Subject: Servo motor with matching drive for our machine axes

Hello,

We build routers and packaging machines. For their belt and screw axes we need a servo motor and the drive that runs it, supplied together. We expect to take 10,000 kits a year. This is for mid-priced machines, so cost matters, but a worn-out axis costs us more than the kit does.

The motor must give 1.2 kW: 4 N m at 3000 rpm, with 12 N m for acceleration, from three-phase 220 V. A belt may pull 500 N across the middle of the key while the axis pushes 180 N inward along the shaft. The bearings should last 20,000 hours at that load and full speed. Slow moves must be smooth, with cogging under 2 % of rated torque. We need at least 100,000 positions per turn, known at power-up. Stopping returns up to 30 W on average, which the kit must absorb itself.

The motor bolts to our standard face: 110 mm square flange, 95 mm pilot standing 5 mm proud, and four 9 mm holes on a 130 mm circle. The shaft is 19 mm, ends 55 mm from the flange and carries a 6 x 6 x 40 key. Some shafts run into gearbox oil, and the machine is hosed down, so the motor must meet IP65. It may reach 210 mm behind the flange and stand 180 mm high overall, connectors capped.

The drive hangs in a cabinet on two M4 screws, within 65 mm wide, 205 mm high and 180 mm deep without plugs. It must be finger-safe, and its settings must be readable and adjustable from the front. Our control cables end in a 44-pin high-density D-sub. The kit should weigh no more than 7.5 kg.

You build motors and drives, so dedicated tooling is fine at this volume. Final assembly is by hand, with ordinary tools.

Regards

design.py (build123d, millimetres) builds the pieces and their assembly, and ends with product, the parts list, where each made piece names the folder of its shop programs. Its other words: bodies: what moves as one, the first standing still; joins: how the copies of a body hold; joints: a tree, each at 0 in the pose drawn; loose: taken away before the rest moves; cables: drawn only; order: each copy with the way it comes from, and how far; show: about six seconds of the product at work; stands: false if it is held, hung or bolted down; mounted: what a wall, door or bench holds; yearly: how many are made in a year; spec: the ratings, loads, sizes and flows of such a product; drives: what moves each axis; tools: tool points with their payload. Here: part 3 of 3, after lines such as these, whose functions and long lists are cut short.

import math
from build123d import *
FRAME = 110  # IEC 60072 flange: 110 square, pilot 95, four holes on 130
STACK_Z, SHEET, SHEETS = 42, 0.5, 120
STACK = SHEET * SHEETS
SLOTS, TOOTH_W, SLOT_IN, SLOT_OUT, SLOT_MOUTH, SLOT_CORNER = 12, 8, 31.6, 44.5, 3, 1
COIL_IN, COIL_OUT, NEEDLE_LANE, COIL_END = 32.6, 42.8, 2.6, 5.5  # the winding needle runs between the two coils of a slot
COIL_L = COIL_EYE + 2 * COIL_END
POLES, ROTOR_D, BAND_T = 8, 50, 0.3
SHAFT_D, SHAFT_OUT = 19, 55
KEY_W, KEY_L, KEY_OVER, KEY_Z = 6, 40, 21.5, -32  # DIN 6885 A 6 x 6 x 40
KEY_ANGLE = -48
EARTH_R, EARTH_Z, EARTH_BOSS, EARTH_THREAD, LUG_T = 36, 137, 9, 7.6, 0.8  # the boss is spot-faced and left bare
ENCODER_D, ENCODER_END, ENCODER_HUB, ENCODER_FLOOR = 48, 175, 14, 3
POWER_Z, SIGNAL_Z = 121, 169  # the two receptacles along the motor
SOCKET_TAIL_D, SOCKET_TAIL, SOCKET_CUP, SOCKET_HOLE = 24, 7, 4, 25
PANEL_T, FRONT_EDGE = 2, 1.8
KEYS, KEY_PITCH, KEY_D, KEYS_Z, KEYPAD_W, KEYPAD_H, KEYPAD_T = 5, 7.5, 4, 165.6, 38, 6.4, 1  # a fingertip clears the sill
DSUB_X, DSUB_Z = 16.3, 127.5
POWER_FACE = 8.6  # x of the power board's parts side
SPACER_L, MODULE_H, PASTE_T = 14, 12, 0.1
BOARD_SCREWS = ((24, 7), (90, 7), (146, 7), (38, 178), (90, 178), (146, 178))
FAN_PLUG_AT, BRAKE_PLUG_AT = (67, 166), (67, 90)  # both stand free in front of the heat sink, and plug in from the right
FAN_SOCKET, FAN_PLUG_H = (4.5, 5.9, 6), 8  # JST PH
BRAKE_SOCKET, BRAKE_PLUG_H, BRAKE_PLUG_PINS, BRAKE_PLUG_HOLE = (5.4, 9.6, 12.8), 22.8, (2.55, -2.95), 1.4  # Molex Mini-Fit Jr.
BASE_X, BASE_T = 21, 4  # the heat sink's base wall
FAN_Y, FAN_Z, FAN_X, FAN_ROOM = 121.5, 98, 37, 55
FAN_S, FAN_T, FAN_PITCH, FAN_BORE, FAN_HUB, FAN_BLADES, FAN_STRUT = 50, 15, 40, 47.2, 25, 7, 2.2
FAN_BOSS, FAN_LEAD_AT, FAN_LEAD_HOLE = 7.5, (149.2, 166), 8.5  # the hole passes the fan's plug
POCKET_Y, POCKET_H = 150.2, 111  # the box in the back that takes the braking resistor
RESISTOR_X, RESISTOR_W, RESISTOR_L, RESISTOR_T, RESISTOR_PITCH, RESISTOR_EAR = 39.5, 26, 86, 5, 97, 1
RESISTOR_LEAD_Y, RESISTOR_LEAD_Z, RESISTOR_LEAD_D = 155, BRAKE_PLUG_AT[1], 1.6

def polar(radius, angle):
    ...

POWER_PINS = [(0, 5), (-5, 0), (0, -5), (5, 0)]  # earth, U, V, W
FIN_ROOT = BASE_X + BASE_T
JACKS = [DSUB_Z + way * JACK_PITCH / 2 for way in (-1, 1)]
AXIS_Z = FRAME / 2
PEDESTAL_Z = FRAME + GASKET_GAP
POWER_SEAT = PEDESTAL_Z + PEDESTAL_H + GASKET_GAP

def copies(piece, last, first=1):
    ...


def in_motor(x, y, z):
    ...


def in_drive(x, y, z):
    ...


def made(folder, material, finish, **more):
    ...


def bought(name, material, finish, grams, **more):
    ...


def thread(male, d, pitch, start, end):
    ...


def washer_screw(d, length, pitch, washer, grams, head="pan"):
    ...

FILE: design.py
def put(names, way=None, travel=30, **more):
    return {"put": [names] if isinstance(names, str) else names, **({"from": list(way), "travel": travel} if way else {}), **more}


def wire(d, colour, *points):
    return {"d": d, "finish": f"{colour} plastic", "through": [["frame", list(at), list(way)] for at, way in points]}


FRONT, REAR, TOP, BELOW, LEFT, RIGHT = (0, -1, 0), (0, 1, 0), (0, 0, 1), (0, 0, -1), (-1, 0, 0), (1, 0, 0)
COIL_BACK = STACK_Z + (STACK + COIL_L) / 2
POWER_CUPS = POWER_SEAT - SOCKET_TAIL - SOCKET_CUP
SIGNAL_CUPS = PEDESTAL_Z - SOCKET_TAIL - SOCKET_CUP
LOOP_R = ENCODER_D / 2 + 7


def bridge(first, second, radius, height):
    """A link of winding wire from one coil to another, laid round behind the coils."""
    a, b = first * 360 / SLOTS, second * 360 / SLOTS
    along = lambda angle: [math.sin(math.radians(angle)), 0, math.cos(math.radians(angle))]
    turns = [(in_motor(*polar(radius, angle), COIL_BACK + height), along(angle)) for angle in ((a + 12, (a + b) / 2, b - 12) if b - a > 40 else ((a + b) / 2,))]
    return wire(1.2, "#b5651d", (in_motor(*polar(radius, a + 2), COIL_BACK), REAR), *turns, (in_motor(*polar(radius, b - 2), COIL_BACK), FRONT))


def phase_lead(tooth, pin, colour):
    x, y = POWER_PINS[pin]
    return wire(2, colour, (in_motor(*polar(COIL_IN + 2.5, tooth * 360 / SLOTS), COIL_BACK), (0, 0.8, 0.6)), ([x, POWER_Z + y, FRAME - 3], TOP), ([x, POWER_Z + y, POWER_CUPS], TOP))


def to_plug(at, height, lane, pin, start):
    """A lead's way forward between the power board and the insulating sheet, and over a bow into its plug."""
    (y, z), slot_x, bow = at, BASE_X - 6, 5.5
    top = max(POWER_FACE + height + 2, slot_x + bow + 1)
    return [(in_drive(slot_x, start, z + lane), FRONT), (in_drive(slot_x, y + 3 * bow, z + lane), FRONT), (in_drive(slot_x + bow, y + 2 * bow, z + lane), RIGHT), (in_drive(top, y + 2 * bow, z + pin), RIGHT),
            (in_drive(top + bow, y + bow, z + pin), FRONT), (in_drive(top, y, z + pin), LEFT), (in_drive(POWER_FACE + height, y, z + pin), LEFT)]


ENCODER = "17-bit serial absolute encoder 48 x 24, 9 mm blind hollow shaft, spring plate, 5 V 0.1 A"
FAN = "axial fan 50 x 50 x 15 with brushless motor, 12 V 1.4 W, 21 m3/h"
DSUB = "D-sub socket HD 44, right angle, reversed (long row next to the board), with 4-40 UNC nuts"
CN2 = "IEEE 1394 six-pin socket, upright"
ROTOR_COPIES = ["Shaft-1", *copies("Rotor lamination", SHEETS), *copies("Magnet", POLES), "Magnet band-1", *copies("Balance ring", 2), "Key-1", "Front bearing inner ring-1", "Rear bearing inner ring-1",
                "Shaft circlip-1", "Encoder hub-1", "Encoder centre screw-1"]
ON_POWER_BOARD = ["Power module-1", "Terminal header-1", *copies("Bus capacitor", 2), "Precharge relay-1", "Auxiliary supply-1", "Stacking header-1", "Fan socket-1", "Resistor socket-1"]
ON_DISPLAY_BOARD = ["Digits-1", *copies("Key switch", KEYS)]

product = {
    "name": "110 mm AC servo motor, 1.2 kW, with its drive",
    "yearly": 10000,
    "pieces": {
        "Housing": made("housing", "aluminium 6063-T6", "#2a2b2e paint"),
        "Front flange": made("front_flange", "aluminium A380", "aluminium", inside="black paint"),
        "Rear shield": made("rear_shield", "aluminium A380", "#2a2b2e paint"),
        "Encoder cover": made("encoder_cover", "aluminium A380", "#2a2b2e paint"),
        "Pedestal": made("pedestal", "aluminium A380", "#2a2b2e paint"),
        "Cover gasket": made("cover_gasket", "rubber NBR", "black rubber"),
        "Socket gasket": made("socket_gasket", "rubber NBR", "black rubber"),
        "Rating label": made("rating_label", "PET", "#c8c9cc plastic"),
        "Stator lamination": made("stator_lamination", "electrical steel M400-50A", "steel"),
        "Rotor lamination": made("rotor_lamination", "electrical steel M400-50A", "steel"),
        "Slot liner": made("slot_liner", "PET", "#efe9d6 plastic"),
        "Slot wedge": made("slot_wedge", "PET", "#efe9d6 plastic"),
        "End insulator": made("end_insulator", "PA6-GF30 V0", "#d9c98f plastic"),
        "Shaft": made("shaft", "steel C45", "steel"),
        "Balance ring": made("balance_ring", "aluminium 6061-T6", "aluminium"),
        "Shaft cap": made("shaft_cap", "LDPE", "#e4e6e8 plastic", flexible=True),  # its wall gives at the three ribs
        "Heat sink": made("heat_sink", "aluminium A380", "aluminium"),
        "Case": made("case", "PC-ABS V0", "#3c3d3f plastic"),
        "Front": made("front", "PC-ABS V0", "#1c1d1f plastic"),
        "Window": made("window", "PC", "#101412 plastic"),
        "Keypad": made("keypad", "silicone", "grey rubber"),
        "Insulating sheet": made("insulating_sheet", "PC", "black plastic"),
        "Power board": made("power_board", "FR4", "green plastic"),
        "Control board": made("control_board", "FR4", "green plastic"),
        "Display board": made("display_board", "FR4", "green plastic"),
        "Coil": bought("enamelled copper winding wire 0.9, grade 2: 36 turns", "copper", "copper", 34),
        "Magnet": bought("NdFeB crowned arc magnet N38SH, 18 x 4 x 60, R25 inside, R13 outside", "neodymium", "nickel", 28),
        "Magnet band": bought("glass-fibre banding tape 0.3, resin-impregnated", "glass fibre", "#d8cf9a plastic", 6),
        "Front bearing outer ring": {"bought": "BEARING 6204"},
        "Front bearing inner ring": {"bought": "BEARING 6204"},
        "Rear bearing outer ring": {"bought": "BEARING 6203"},
        "Rear bearing inner ring": {"bought": "BEARING 6203"},
        "Bore circlip": bought("bore circlip DIN 472 47 x 1.75, groove 49.5 x 1.85", "spring steel", "blackened spring steel", 6.5, flexible=True),
        "Shaft circlip": bought("shaft circlip DIN 471 20 x 1.2, groove 19 x 1.3", "spring steel", "blackened spring steel", 1.4, flexible=True),
        "Wave washer": bought("wave spring washer for bearing 6203, 39.6 x 33.2 x 0.5, 3.2 free, 70 N at 1.9", "spring steel", "bright steel", 1.4, flexible=True),
        "Shaft seal": bought("rotary shaft seal 20 x 40 x 7, type AS, nbr", "rubber", "black rubber", 11),
        "Key": bought("parallel key DIN6885 A 6 x 6 x 40, steel C45", "steel", "steel", 11),
        "Encoder body": bought(ENCODER, "plastic and steel", "black plastic", 55),
        "Encoder hub": bought(ENCODER, "steel", "steel", 17),
        "Earth lug": bought("ring terminal M4, 1.5 mm2, bare", "copper", "tin", 0.6),
        "Power receptacle": bought("flanged circular connector, shell 28, 4 pins, 500 V 25 A, IP65", "zinc", "#202124 paint", 55),
        "Encoder receptacle": bought("flanged circular connector, shell 28, 7 pins, 250 V 10 A, IP65", "zinc", "#202124 paint", 55),
        "Dust cap": bought("dust cap for shell 28 connector, with a tether and its eyelet", "rubber", "#1e2026 rubber", 7),
        "Tie screw": washer_screw(5, 16, 0.8, "toothed", 4.6, head="socket"),
        "Cover screw": {"bought": "ISO4762 M4x10"},
        "Encoder centre screw": {"bought": "ISO4762 M4x12"},
        "Earth screw": washer_screw(4, 8, 0.7, "toothed", 1.9),
        "Short screw": {"bought": "ISO7045 M3x6"},
        "Board screw": washer_screw(3, 8, 0.5, "spring", 0.9),
        "Module screw": {"bought": "ISO7045 M4x8"},
        "Fan screw": {"bought": "ISO7045 M4x25", "finish": "zinc steel"},
        "Display screw": {"bought": "TAPPING 2.2x6.5"},
        "Pedestal screw": washer_screw(3, 35, 0.5, "spring", 2.3),
        "Receptacle screw": washer_screw(3, 10, 0.5, "spring", 1),
        "Power module": bought("IGBT module FP20R06W1E3, 600 V 20 A, 40 A peak: rectifier, brake chopper, inverter and thermistor", "PBT and copper", "#e6e2d8 plastic", 24),
        "Thermal paste": bought("thermal paste 1 W/m K, a film of 0.1 printed on the module's seat", "silicone", "white rubber", 0.4),
        "Bus capacitor": bought("snap-in electrolytic capacitor 470 uF 400 V, 30 x 40", "aluminium", "#15171c plastic", 43),
        "Precharge relay": bought("relay G5Q-1A, 12 V coil, 10 A", "PBT", "black plastic", 6.5),
        "Auxiliary supply": bought("encapsulated converter IRM-10-12, 120 to 430 V DC in, 12 V 0.85 A", "PBT", "black plastic", 40),
        "Terminal header": bought("shrouded terminal header, 10 ways, 7.5 mm pitch, right angle, 400 V 15 A", "PA66", "#121316 plastic", 12),
        "Stacking header": bought("pin header 2 x 11, 2.54 mm, raised", "PBT and brass", "black plastic", 2),
        "Stacking socket": bought("pin socket 2 x 11, 2.54 mm", "PBT and bronze", "black plastic", 2),
        "Display header": bought("pin header 1 x 6, 2.54 mm, raised, surface mount", "PBT and brass", "black plastic", 0.8),
        "Display socket": bought("pin socket 1 x 6, 2.54 mm, right angle", "PBT and bronze", "black plastic", 0.6),
        "Fan socket": bought("JST PH two-way header B2B-PH-K, upright, 2 A", "PA66", "white plastic", 0.2),
        "Fan plug": bought("JST PH two-way plug PHR-2 with crimped contacts, 2 A", "PA66", "white plastic", 0.2),
        "Resistor socket": bought("Mini-Fit Jr. two-way header 5566-02A, upright, 600 V 9 A", "PA66", "white plastic", 0.9),
        "Resistor plug": bought("Mini-Fit Jr. two-way plug 5557-02R with crimped contacts, 600 V 9 A", "PA66", "white plastic", 1.1),
        "D-sub shell": bought(DSUB, "steel", "nickel", 6, threads=[thread(False, 2.84, 0.635, (DSUB_X, PANEL_T, z), (DSUB_X, PANEL_T + 5.5, z)) for z in JACKS]),
        "D-sub insert": bought(DSUB, "PBT", "black plastic", 9),
        "Jack screw": bought("D-sub jack screw 4-40 UNC", "brass", "nickel", 0.8, threads=[thread(True, 2.84, 0.635, (0, 0, 0), (0, 0, -6.5))]),
        "Encoder socket shell": bought(CN2, "brass", "nickel", 2),
        "Encoder socket insert": bought(CN2, "PBT", "black plastic", 0.6),
        "Digits": bought("five-digit seven-segment LED display 0.28 inch, red, common cathode", "epoxy", "#33181a plastic", 3),
        "Key switch": bought("tact switch B3U-1000P 3 x 2.5", "PBT", "steel", 0.1),
        "Spacer": bought("hexagon standoff M3 x 14, brass, tapped through", "brass", "brass", 2.3, threads=[thread(False, 3, 0.5, (0, 0, 0), (0, 0, SPACER_L))]),
        "Braking resistor": bought("flat aluminium-clad braking resistor 50 ohm 40 W, with glass-braided silicone leads", "aluminium", "aluminium", 38),
        "Fan frame": bought(FAN, "pbt, glass-filled", "black plastic", 18.6),
        "Fan rotor": bought(FAN, "pbt, glass-filled, on a steel ring magnet", "dark grey plastic", 12.8),
        "Fan guard": bought("wire fan guard 50 mm", "steel", "chrome", 8),
        "Grommet": bought("slit push-in rubber grommet for an 8.5 mm hole, 3 bore", "rubber", "black rubber", 0.3),
        "Lead bush": bought("slit rubber bush for two 1.6 mm leads, for a notch 6.5 x 6", "rubber", "black rubber", 0.2),
    },
    "bodies": {"frame": ["Housing-1"], "rotor": ROTOR_COPIES, "cap": ["Shaft cap-1"], "fan": ["Fan rotor-1"]},
    "joins": [
        *[[sheet, "Housing-1", "press"] for sheet in copies("Stator lamination", SHEETS)],  # one bonded stack, shrunk into the housing at 150 C
        *[[sheet, "Shaft-1", "press"] for sheet in copies("Rotor lamination", SHEETS)],  # one bonded stack too
        *[[f"Coil-{k}", f"{piece}-{number}", "glue"] for k in range(1, SLOTS + 1) for piece, number in (("End insulator", 1), ("End insulator", 2), ("Slot liner", k))],  # the varnish
        *[[f"Slot wedge-{k}", f"Slot liner-{k}", "glue"] for k in range(1, SLOTS + 1)],
        ["End insulator-1", f"Stator lamination-{SHEETS}", "glue"], ["End insulator-2", "Stator lamination-1", "glue"],
        *[[magnet, other, "glue"] for magnet in copies("Magnet", POLES) for other in (f"Rotor lamination-{SHEETS // 2}", "Magnet band-1")],  # each is bonded along the whole core
        *[[ring, "Shaft-1", "press"] for ring in copies("Balance ring", 2)], ["Balance ring-1", f"Rotor lamination-{SHEETS}", "glue"], ["Balance ring-2", "Rotor lamination-1", "glue"], ["Key-1", "Shaft-1", "press"],
        ["Front bearing inner ring-1", "Shaft-1", "press"], ["Rear bearing inner ring-1", "Shaft-1", "press"], ["Front bearing outer ring-1", "Front flange-1", "press"],
        ["Bore circlip-1", "Front flange-1", "snap"], ["Shaft circlip-1", "Shaft-1", "snap"], ["Shaft seal-1", "Front flange-1", "press"],
        ["Dust cap-1", "Power receptacle-1", "press"], ["Dust cap-2", "Encoder receptacle-1", "press"], ["Rating label-1", "Housing-1", "glue"],
        ["Insulating sheet-1", "Heat sink-1", "glue"], ["Grommet-1", "Heat sink-1", "press"], ["Lead bush-1", "Heat sink-1", "glue"], ["Thermal paste-1", "Heat sink-1", "glue"],  # the bush is set in with silicone; the paste clings
        ["Encoder socket shell-1", "Encoder socket insert-1", "crimp"], ["Fan plug-1", "Fan socket-1", "snap"], ["Resistor plug-1", "Resistor socket-1", "snap"], ["Case-1", "Heat sink-1", "snap"], ["Window-1", "Front-1", "glue"], ["Front-1", "Case-1", "snap"],
        *[[part, "Power board-1", "solder"] for part in ON_POWER_BOARD],
        *[[part, "Control board-1", "solder"] for part in ("D-sub insert-1", "Encoder socket shell-1", "Stacking socket-1", "Display socket-1")],
        *[[part, "Display board-1", "solder"] for part in [*ON_DISPLAY_BOARD, "Display header-1"]],
    ],
    "joints": [
        {"name": "shaft", "type": "hinge", "on": "frame", "moves": "rotor", "at": in_motor(0, 0, 0), "axis": list(FRONT)},
        {"name": "cap", "type": "slide", "on": "rotor", "moves": "cap", "at": in_motor(0, 0, -SHAFT_OUT), "axis": list(FRONT), "range": [0, 60], "loose": True},  # a shipping cap that grips, and is pulled off before use
        {"name": "fan", "type": "hinge", "on": "frame", "moves": "fan", "at": in_drive(FAN_X, FAN_Y, FAN_Z), "axis": list(RIGHT)},
    ],
    "drives": [
        {"joint": "shaft", "by": ["Coil-1", "Magnet-1"], "rated": 4, "peak": 12, "speed": 18000},
        {"joint": "fan", "by": ["Fan frame-1", "Fan rotor-1"], "rated": 0.001, "peak": 0.002, "speed": 30000},
    ],
    "tools": [{"on": "Shaft-1", "at": in_motor(0, 0, KEY_Z), "payload_kg": 50}],
    # Rails
    #   mains   3 x 220 V, 4 A, from the machine's 10 A breaker, filter and contactor to L1, L2, L3, with a varistor across each pair
    #   earth   the machine's earth wire to the screw in the heat sink's foot; from there to terminal PE for the motor
    #   bus     310 V DC, 5 A rated and 15 A peak: the module's rectifier, a 20 A fuse, a precharge resistor with its relay, 2 x 470 uF
    #   12 V    0.85 A from the auxiliary supply, isolated, behind a 1 A fuse: the two converters below, and the fan, 0.12 A, behind a transistor
    #   15 V    0.08 A from an isolated converter on 12 V, on the bus's minus: gate drivers, the sensing of bus and thermistor, the charge lamp, and the relay coil behind a transistor
    #   5 V     1 A from a step-down on 12 V: encoder 0.1 A, three Hall sensors, digits, line driver, and the 3.3 V of processor and isolators
    # Loads
    #   motor            the module's inverter, terminals U, V, W, PE, the machine's power cable, the power receptacle, three leads and the earth wire
    #   trip             34 A in the emitters' shunt, or 38 A in a phase, shuts the gate driver and breaks the processor's timer
    #   encoder          RS-485 and 5 V on the six-pin socket, the machine's encoder cable, the encoder receptacle, one four-core lead
    #   braking resistor the module's chopper, with B2 linked to B3 on the terminal plug, the resistor plug and two leads
    #   fan              the fan plug and two leads
    #   stop             the machine's stop button opens the enable input on the D-sub and drops the contactor; the alarm output, 50 mA, does so through the machine's relay
    # The two machine cables are ordered by length and plugged in on installation, in place of the dust caps; they are left out
    # The sleeves of the phase leads, and their slack in the pedestal, are left off
    "cables": [
        phase_lead(2, 1, "red"), phase_lead(3, 2, "blue"), phase_lead(4, 3, "black"),
        *[bridge(first + 3 * k, first + 3 * k + 3, COIL_IN + 3 + 2.8 * phase, 4.5 + 2 * phase) for phase, first in enumerate((2, 3, 4)) for k in range(3)],
        bridge(11, 12, COIL_IN + 1, 4.5), bridge(12, 13, COIL_IN + 1, 4.5),  # star point
        wire(2, "#9acd32", (in_motor(10, EARTH_R, EARTH_Z - 1.7), LEFT), ([-18, POWER_Z + 7, AXIS_Z + EARTH_R], FRONT), ([-10, POWER_Z, AXIS_Z + EARTH_R + 2], (0.9, 0.1, 0.4)),
             ([POWER_PINS[0][0], POWER_Z + POWER_PINS[0][1], FRAME], TOP), ([POWER_PINS[0][0], POWER_Z + POWER_PINS[0][1], POWER_CUPS], TOP)),
        wire(3, "grey", (in_motor(6, ENCODER_D / 2 + 1.5, SIGNAL_Z), LEFT), (in_motor(LOOP_R, 0, SIGNAL_Z), (0, 0, -1)), (in_motor(0, -LOOP_R, SIGNAL_Z), RIGHT), (in_motor(-LOOP_R, 0, SIGNAL_Z), TOP),
             (in_motor(*polar(LOOP_R, 120), SIGNAL_Z), (-0.87, 0, 0.5)), ([0, SIGNAL_Z, SIGNAL_CUPS], TOP)),  # once round the encoder, so that the cover comes off far enough to unplug it
        *[wire(1.1, colour, (in_drive(FAN_X + 2 + off, FAN_Y + FAN_S / 2 - 0.7, FAN_Z + FAN_S / 2 - 1.7), (0, 0.5, 0.87)), (in_drive(FAN_X + 1 + off, POCKET_Y - 3, FAN_Z + FAN_S / 2 + 4), TOP),
               (in_drive(FAN_X - 2 + off, POCKET_Y - 3, FAN_LEAD_AT[1] - 14), TOP), (in_drive(FIN_ROOT, FAN_LEAD_AT[0], FAN_LEAD_AT[1] + off), LEFT), (in_drive(BASE_X - 1, FAN_LEAD_AT[0], FAN_LEAD_AT[1] + off), LEFT),
               *to_plug(FAN_PLUG_AT, FAN_PLUG_H, off, 1.7 * off, FAN_LEAD_AT[0] - 8))
          for off, colour in ((-0.6, "red"), (0.6, "black"))],
        *[wire(RESISTOR_LEAD_D, "white", *[(in_drive(x, RESISTOR_LEAD_Y, RESISTOR_LEAD_Z + dz), LEFT) for x in (RESISTOR_X - RESISTOR_W / 2, BASE_X)],
               *to_plug(BRAKE_PLUG_AT, BRAKE_PLUG_H, dz, 2.1 * dz, RESISTOR_LEAD_Y - 7)) for dz in (-1, 1)],
    ],
    "order": [
        put("Housing-1"),
        {"group": "stator", "steps": [
            put("Stator lamination-1"), *[put(sheet, FRONT, 5) for sheet in copies("Stator lamination", SHEETS, 2)],
            put(copies("Slot liner", SLOTS), FRONT, 70), put("End insulator-1", FRONT, 15), put("End insulator-2", REAR, 15),
            *[put(coil, in_place="wound") for coil in copies("Coil", SLOTS)], put(copies("Slot wedge", SLOTS), FRONT, 80)]},
        put("@stator", FRONT, 110),
        {"group": "rotor", "steps": [
            put("Shaft-1"), put("Balance ring-2", REAR, 130), *[put(sheet, REAR, 125) for sheet in copies("Rotor lamination", SHEETS)], put(copies("Magnet", POLES), REAR, 125),
            put("Balance ring-1", REAR, 70), put("Magnet band-1", in_place="wound"), put(["Rear bearing inner ring-1", "Rear bearing outer ring-1"], REAR, 40)]},
        {"group": "front end", "steps": [
            put("Front flange-1"), put(["Front bearing inner ring-1", "Front bearing outer ring-1"], REAR, 25), put("Bore circlip-1", REAR, 10),
            put("@rotor", REAR, 90), put("Shaft circlip-1", FRONT, 65), put("Shaft seal-1", FRONT, 65)]},
        put("@front end", FRONT, 160), put(copies("Tie screw", 4), FRONT),
        {"group": "rear end", "steps": [put("Rear shield-1"), put("Earth lug-1", FRONT, 15), put("Earth screw-1", FRONT, 15), put("Wave washer-1", FRONT, 20)]},
        put("@rear end", REAR, 40), put(copies("Tie screw", 8, 5), REAR),
        put("Key-1", in_motor(*polar(1, 90 + KEY_ANGLE), 0)[:2] + [math.cos(math.radians(KEY_ANGLE))], 10),  # the motor shop's last step
        put(["Encoder body-1", "Encoder hub-1"], REAR, 20), put("Encoder centre screw-1", REAR), put(copies("Short screw", 3), REAR),
        put("Cover gasket-1", REAR), put("Encoder cover-1", REAR, 35), put(copies("Cover screw", 4), REAR, 50),
        put(["Socket gasket-1", "Socket gasket-3"], TOP), put("Pedestal-1", TOP), put("Socket gasket-2", TOP), put(["Power receptacle-1", "Encoder receptacle-1"], TOP, 45),
        put(copies("Dust cap", 2), TOP, 45), put([*copies("Pedestal screw", 4), *copies("Receptacle screw", 4)], TOP, 60), put("Rating label-1", TOP, 10),  # the caps go on after their eyes are screwed down
        put("Shaft cap-1", FRONT, 55),
        {"group": "power board", "steps": [put("Power board-1"), put(ON_POWER_BOARD, RIGHT, 10), put(copies("Spacer", 4), RIGHT, 10), put(copies("Short screw", 7, 4), LEFT, 10)]},
        {"group": "control board", "steps": [
            put("Control board-1"), put(["D-sub shell-1", "D-sub insert-1"], LEFT, 20), put(["Encoder socket shell-1", "Encoder socket insert-1"], LEFT, 20), put(["Stacking socket-1", "Display socket-1"], LEFT, 20)]},
        {"group": "display board", "steps": [put("Display board-1"), put(ON_DISPLAY_BOARD, FRONT, 10), put("Display header-1", REAR, 10)]},
        {"group": "front", "steps": [put("Front-1"), put("Keypad-1", REAR, 25), put("@display board", REAR, 25), put(copies("Display screw", 2), REAR), put("Window-1", FRONT, 10)]},
        {"group": "drive", "steps": [
            put("Heat sink-1"), put("Insulating sheet-1", LEFT), put("Earth screw-2", BELOW, 15),
            put(["Fan frame-1", "Fan rotor-1"], RIGHT), put("Fan guard-1", RIGHT, 10), put(copies("Fan screw", 4), RIGHT, 35), put("Grommet-1", LEFT, 10),
            put("Braking resistor-1", REAR, 10), put(copies("Short screw", 13, 12), REAR, 15), put("Lead bush-1", REAR, 10),  # the leads of both are laid forward on the open sheet
            put("Thermal paste-1", LEFT), put("@power board", LEFT, 60), put(copies("Module screw", 2), LEFT), put(copies("Board screw", len(BOARD_SCREWS)), LEFT),
            put(["Fan plug-1", "Resistor plug-1"], RIGHT, 20), put("@control board", RIGHT, 40), put(copies("Short screw", 11, 8), RIGHT, 40),
            put("Case-1", FRONT, 170), put("@front", FRONT, 35), put(copies("Jack screw", 2), FRONT, 15)]},
        put("@drive", LEFT, 40),
    ],
    "show": [
        {"move": {"shaft": 360, "fan": 720}, "seconds": 1.5},
        {"move": {"shaft": 180, "fan": 1200}, "seconds": 1},
        {"move": {"shaft": 1440, "fan": 2160}, "seconds": 2, "steady": True},
    ],
    "stands": False,
    "mounted": ["Front flange-1", "Heat sink-1"],  # the motor is bolted to the machine, the drive hangs in its cabinet
    "spec": {
        "grams": 6800,
        "volts": 220, "watts": 1200,
        "mates": [["Front flange-1", "PCD 130"]],
        "loads": [{"joint": "shaft", "newton_metres": 12}, {"on": "Shaft-1", "newtons": 500, "way": [0, 0, -1], "at": in_motor(0, 0, KEY_Z)}, {"on": "Shaft-1", "newtons": 180, "way": list(REAR), "at": in_motor(0, 0, -SHAFT_OUT)}],
    },
}
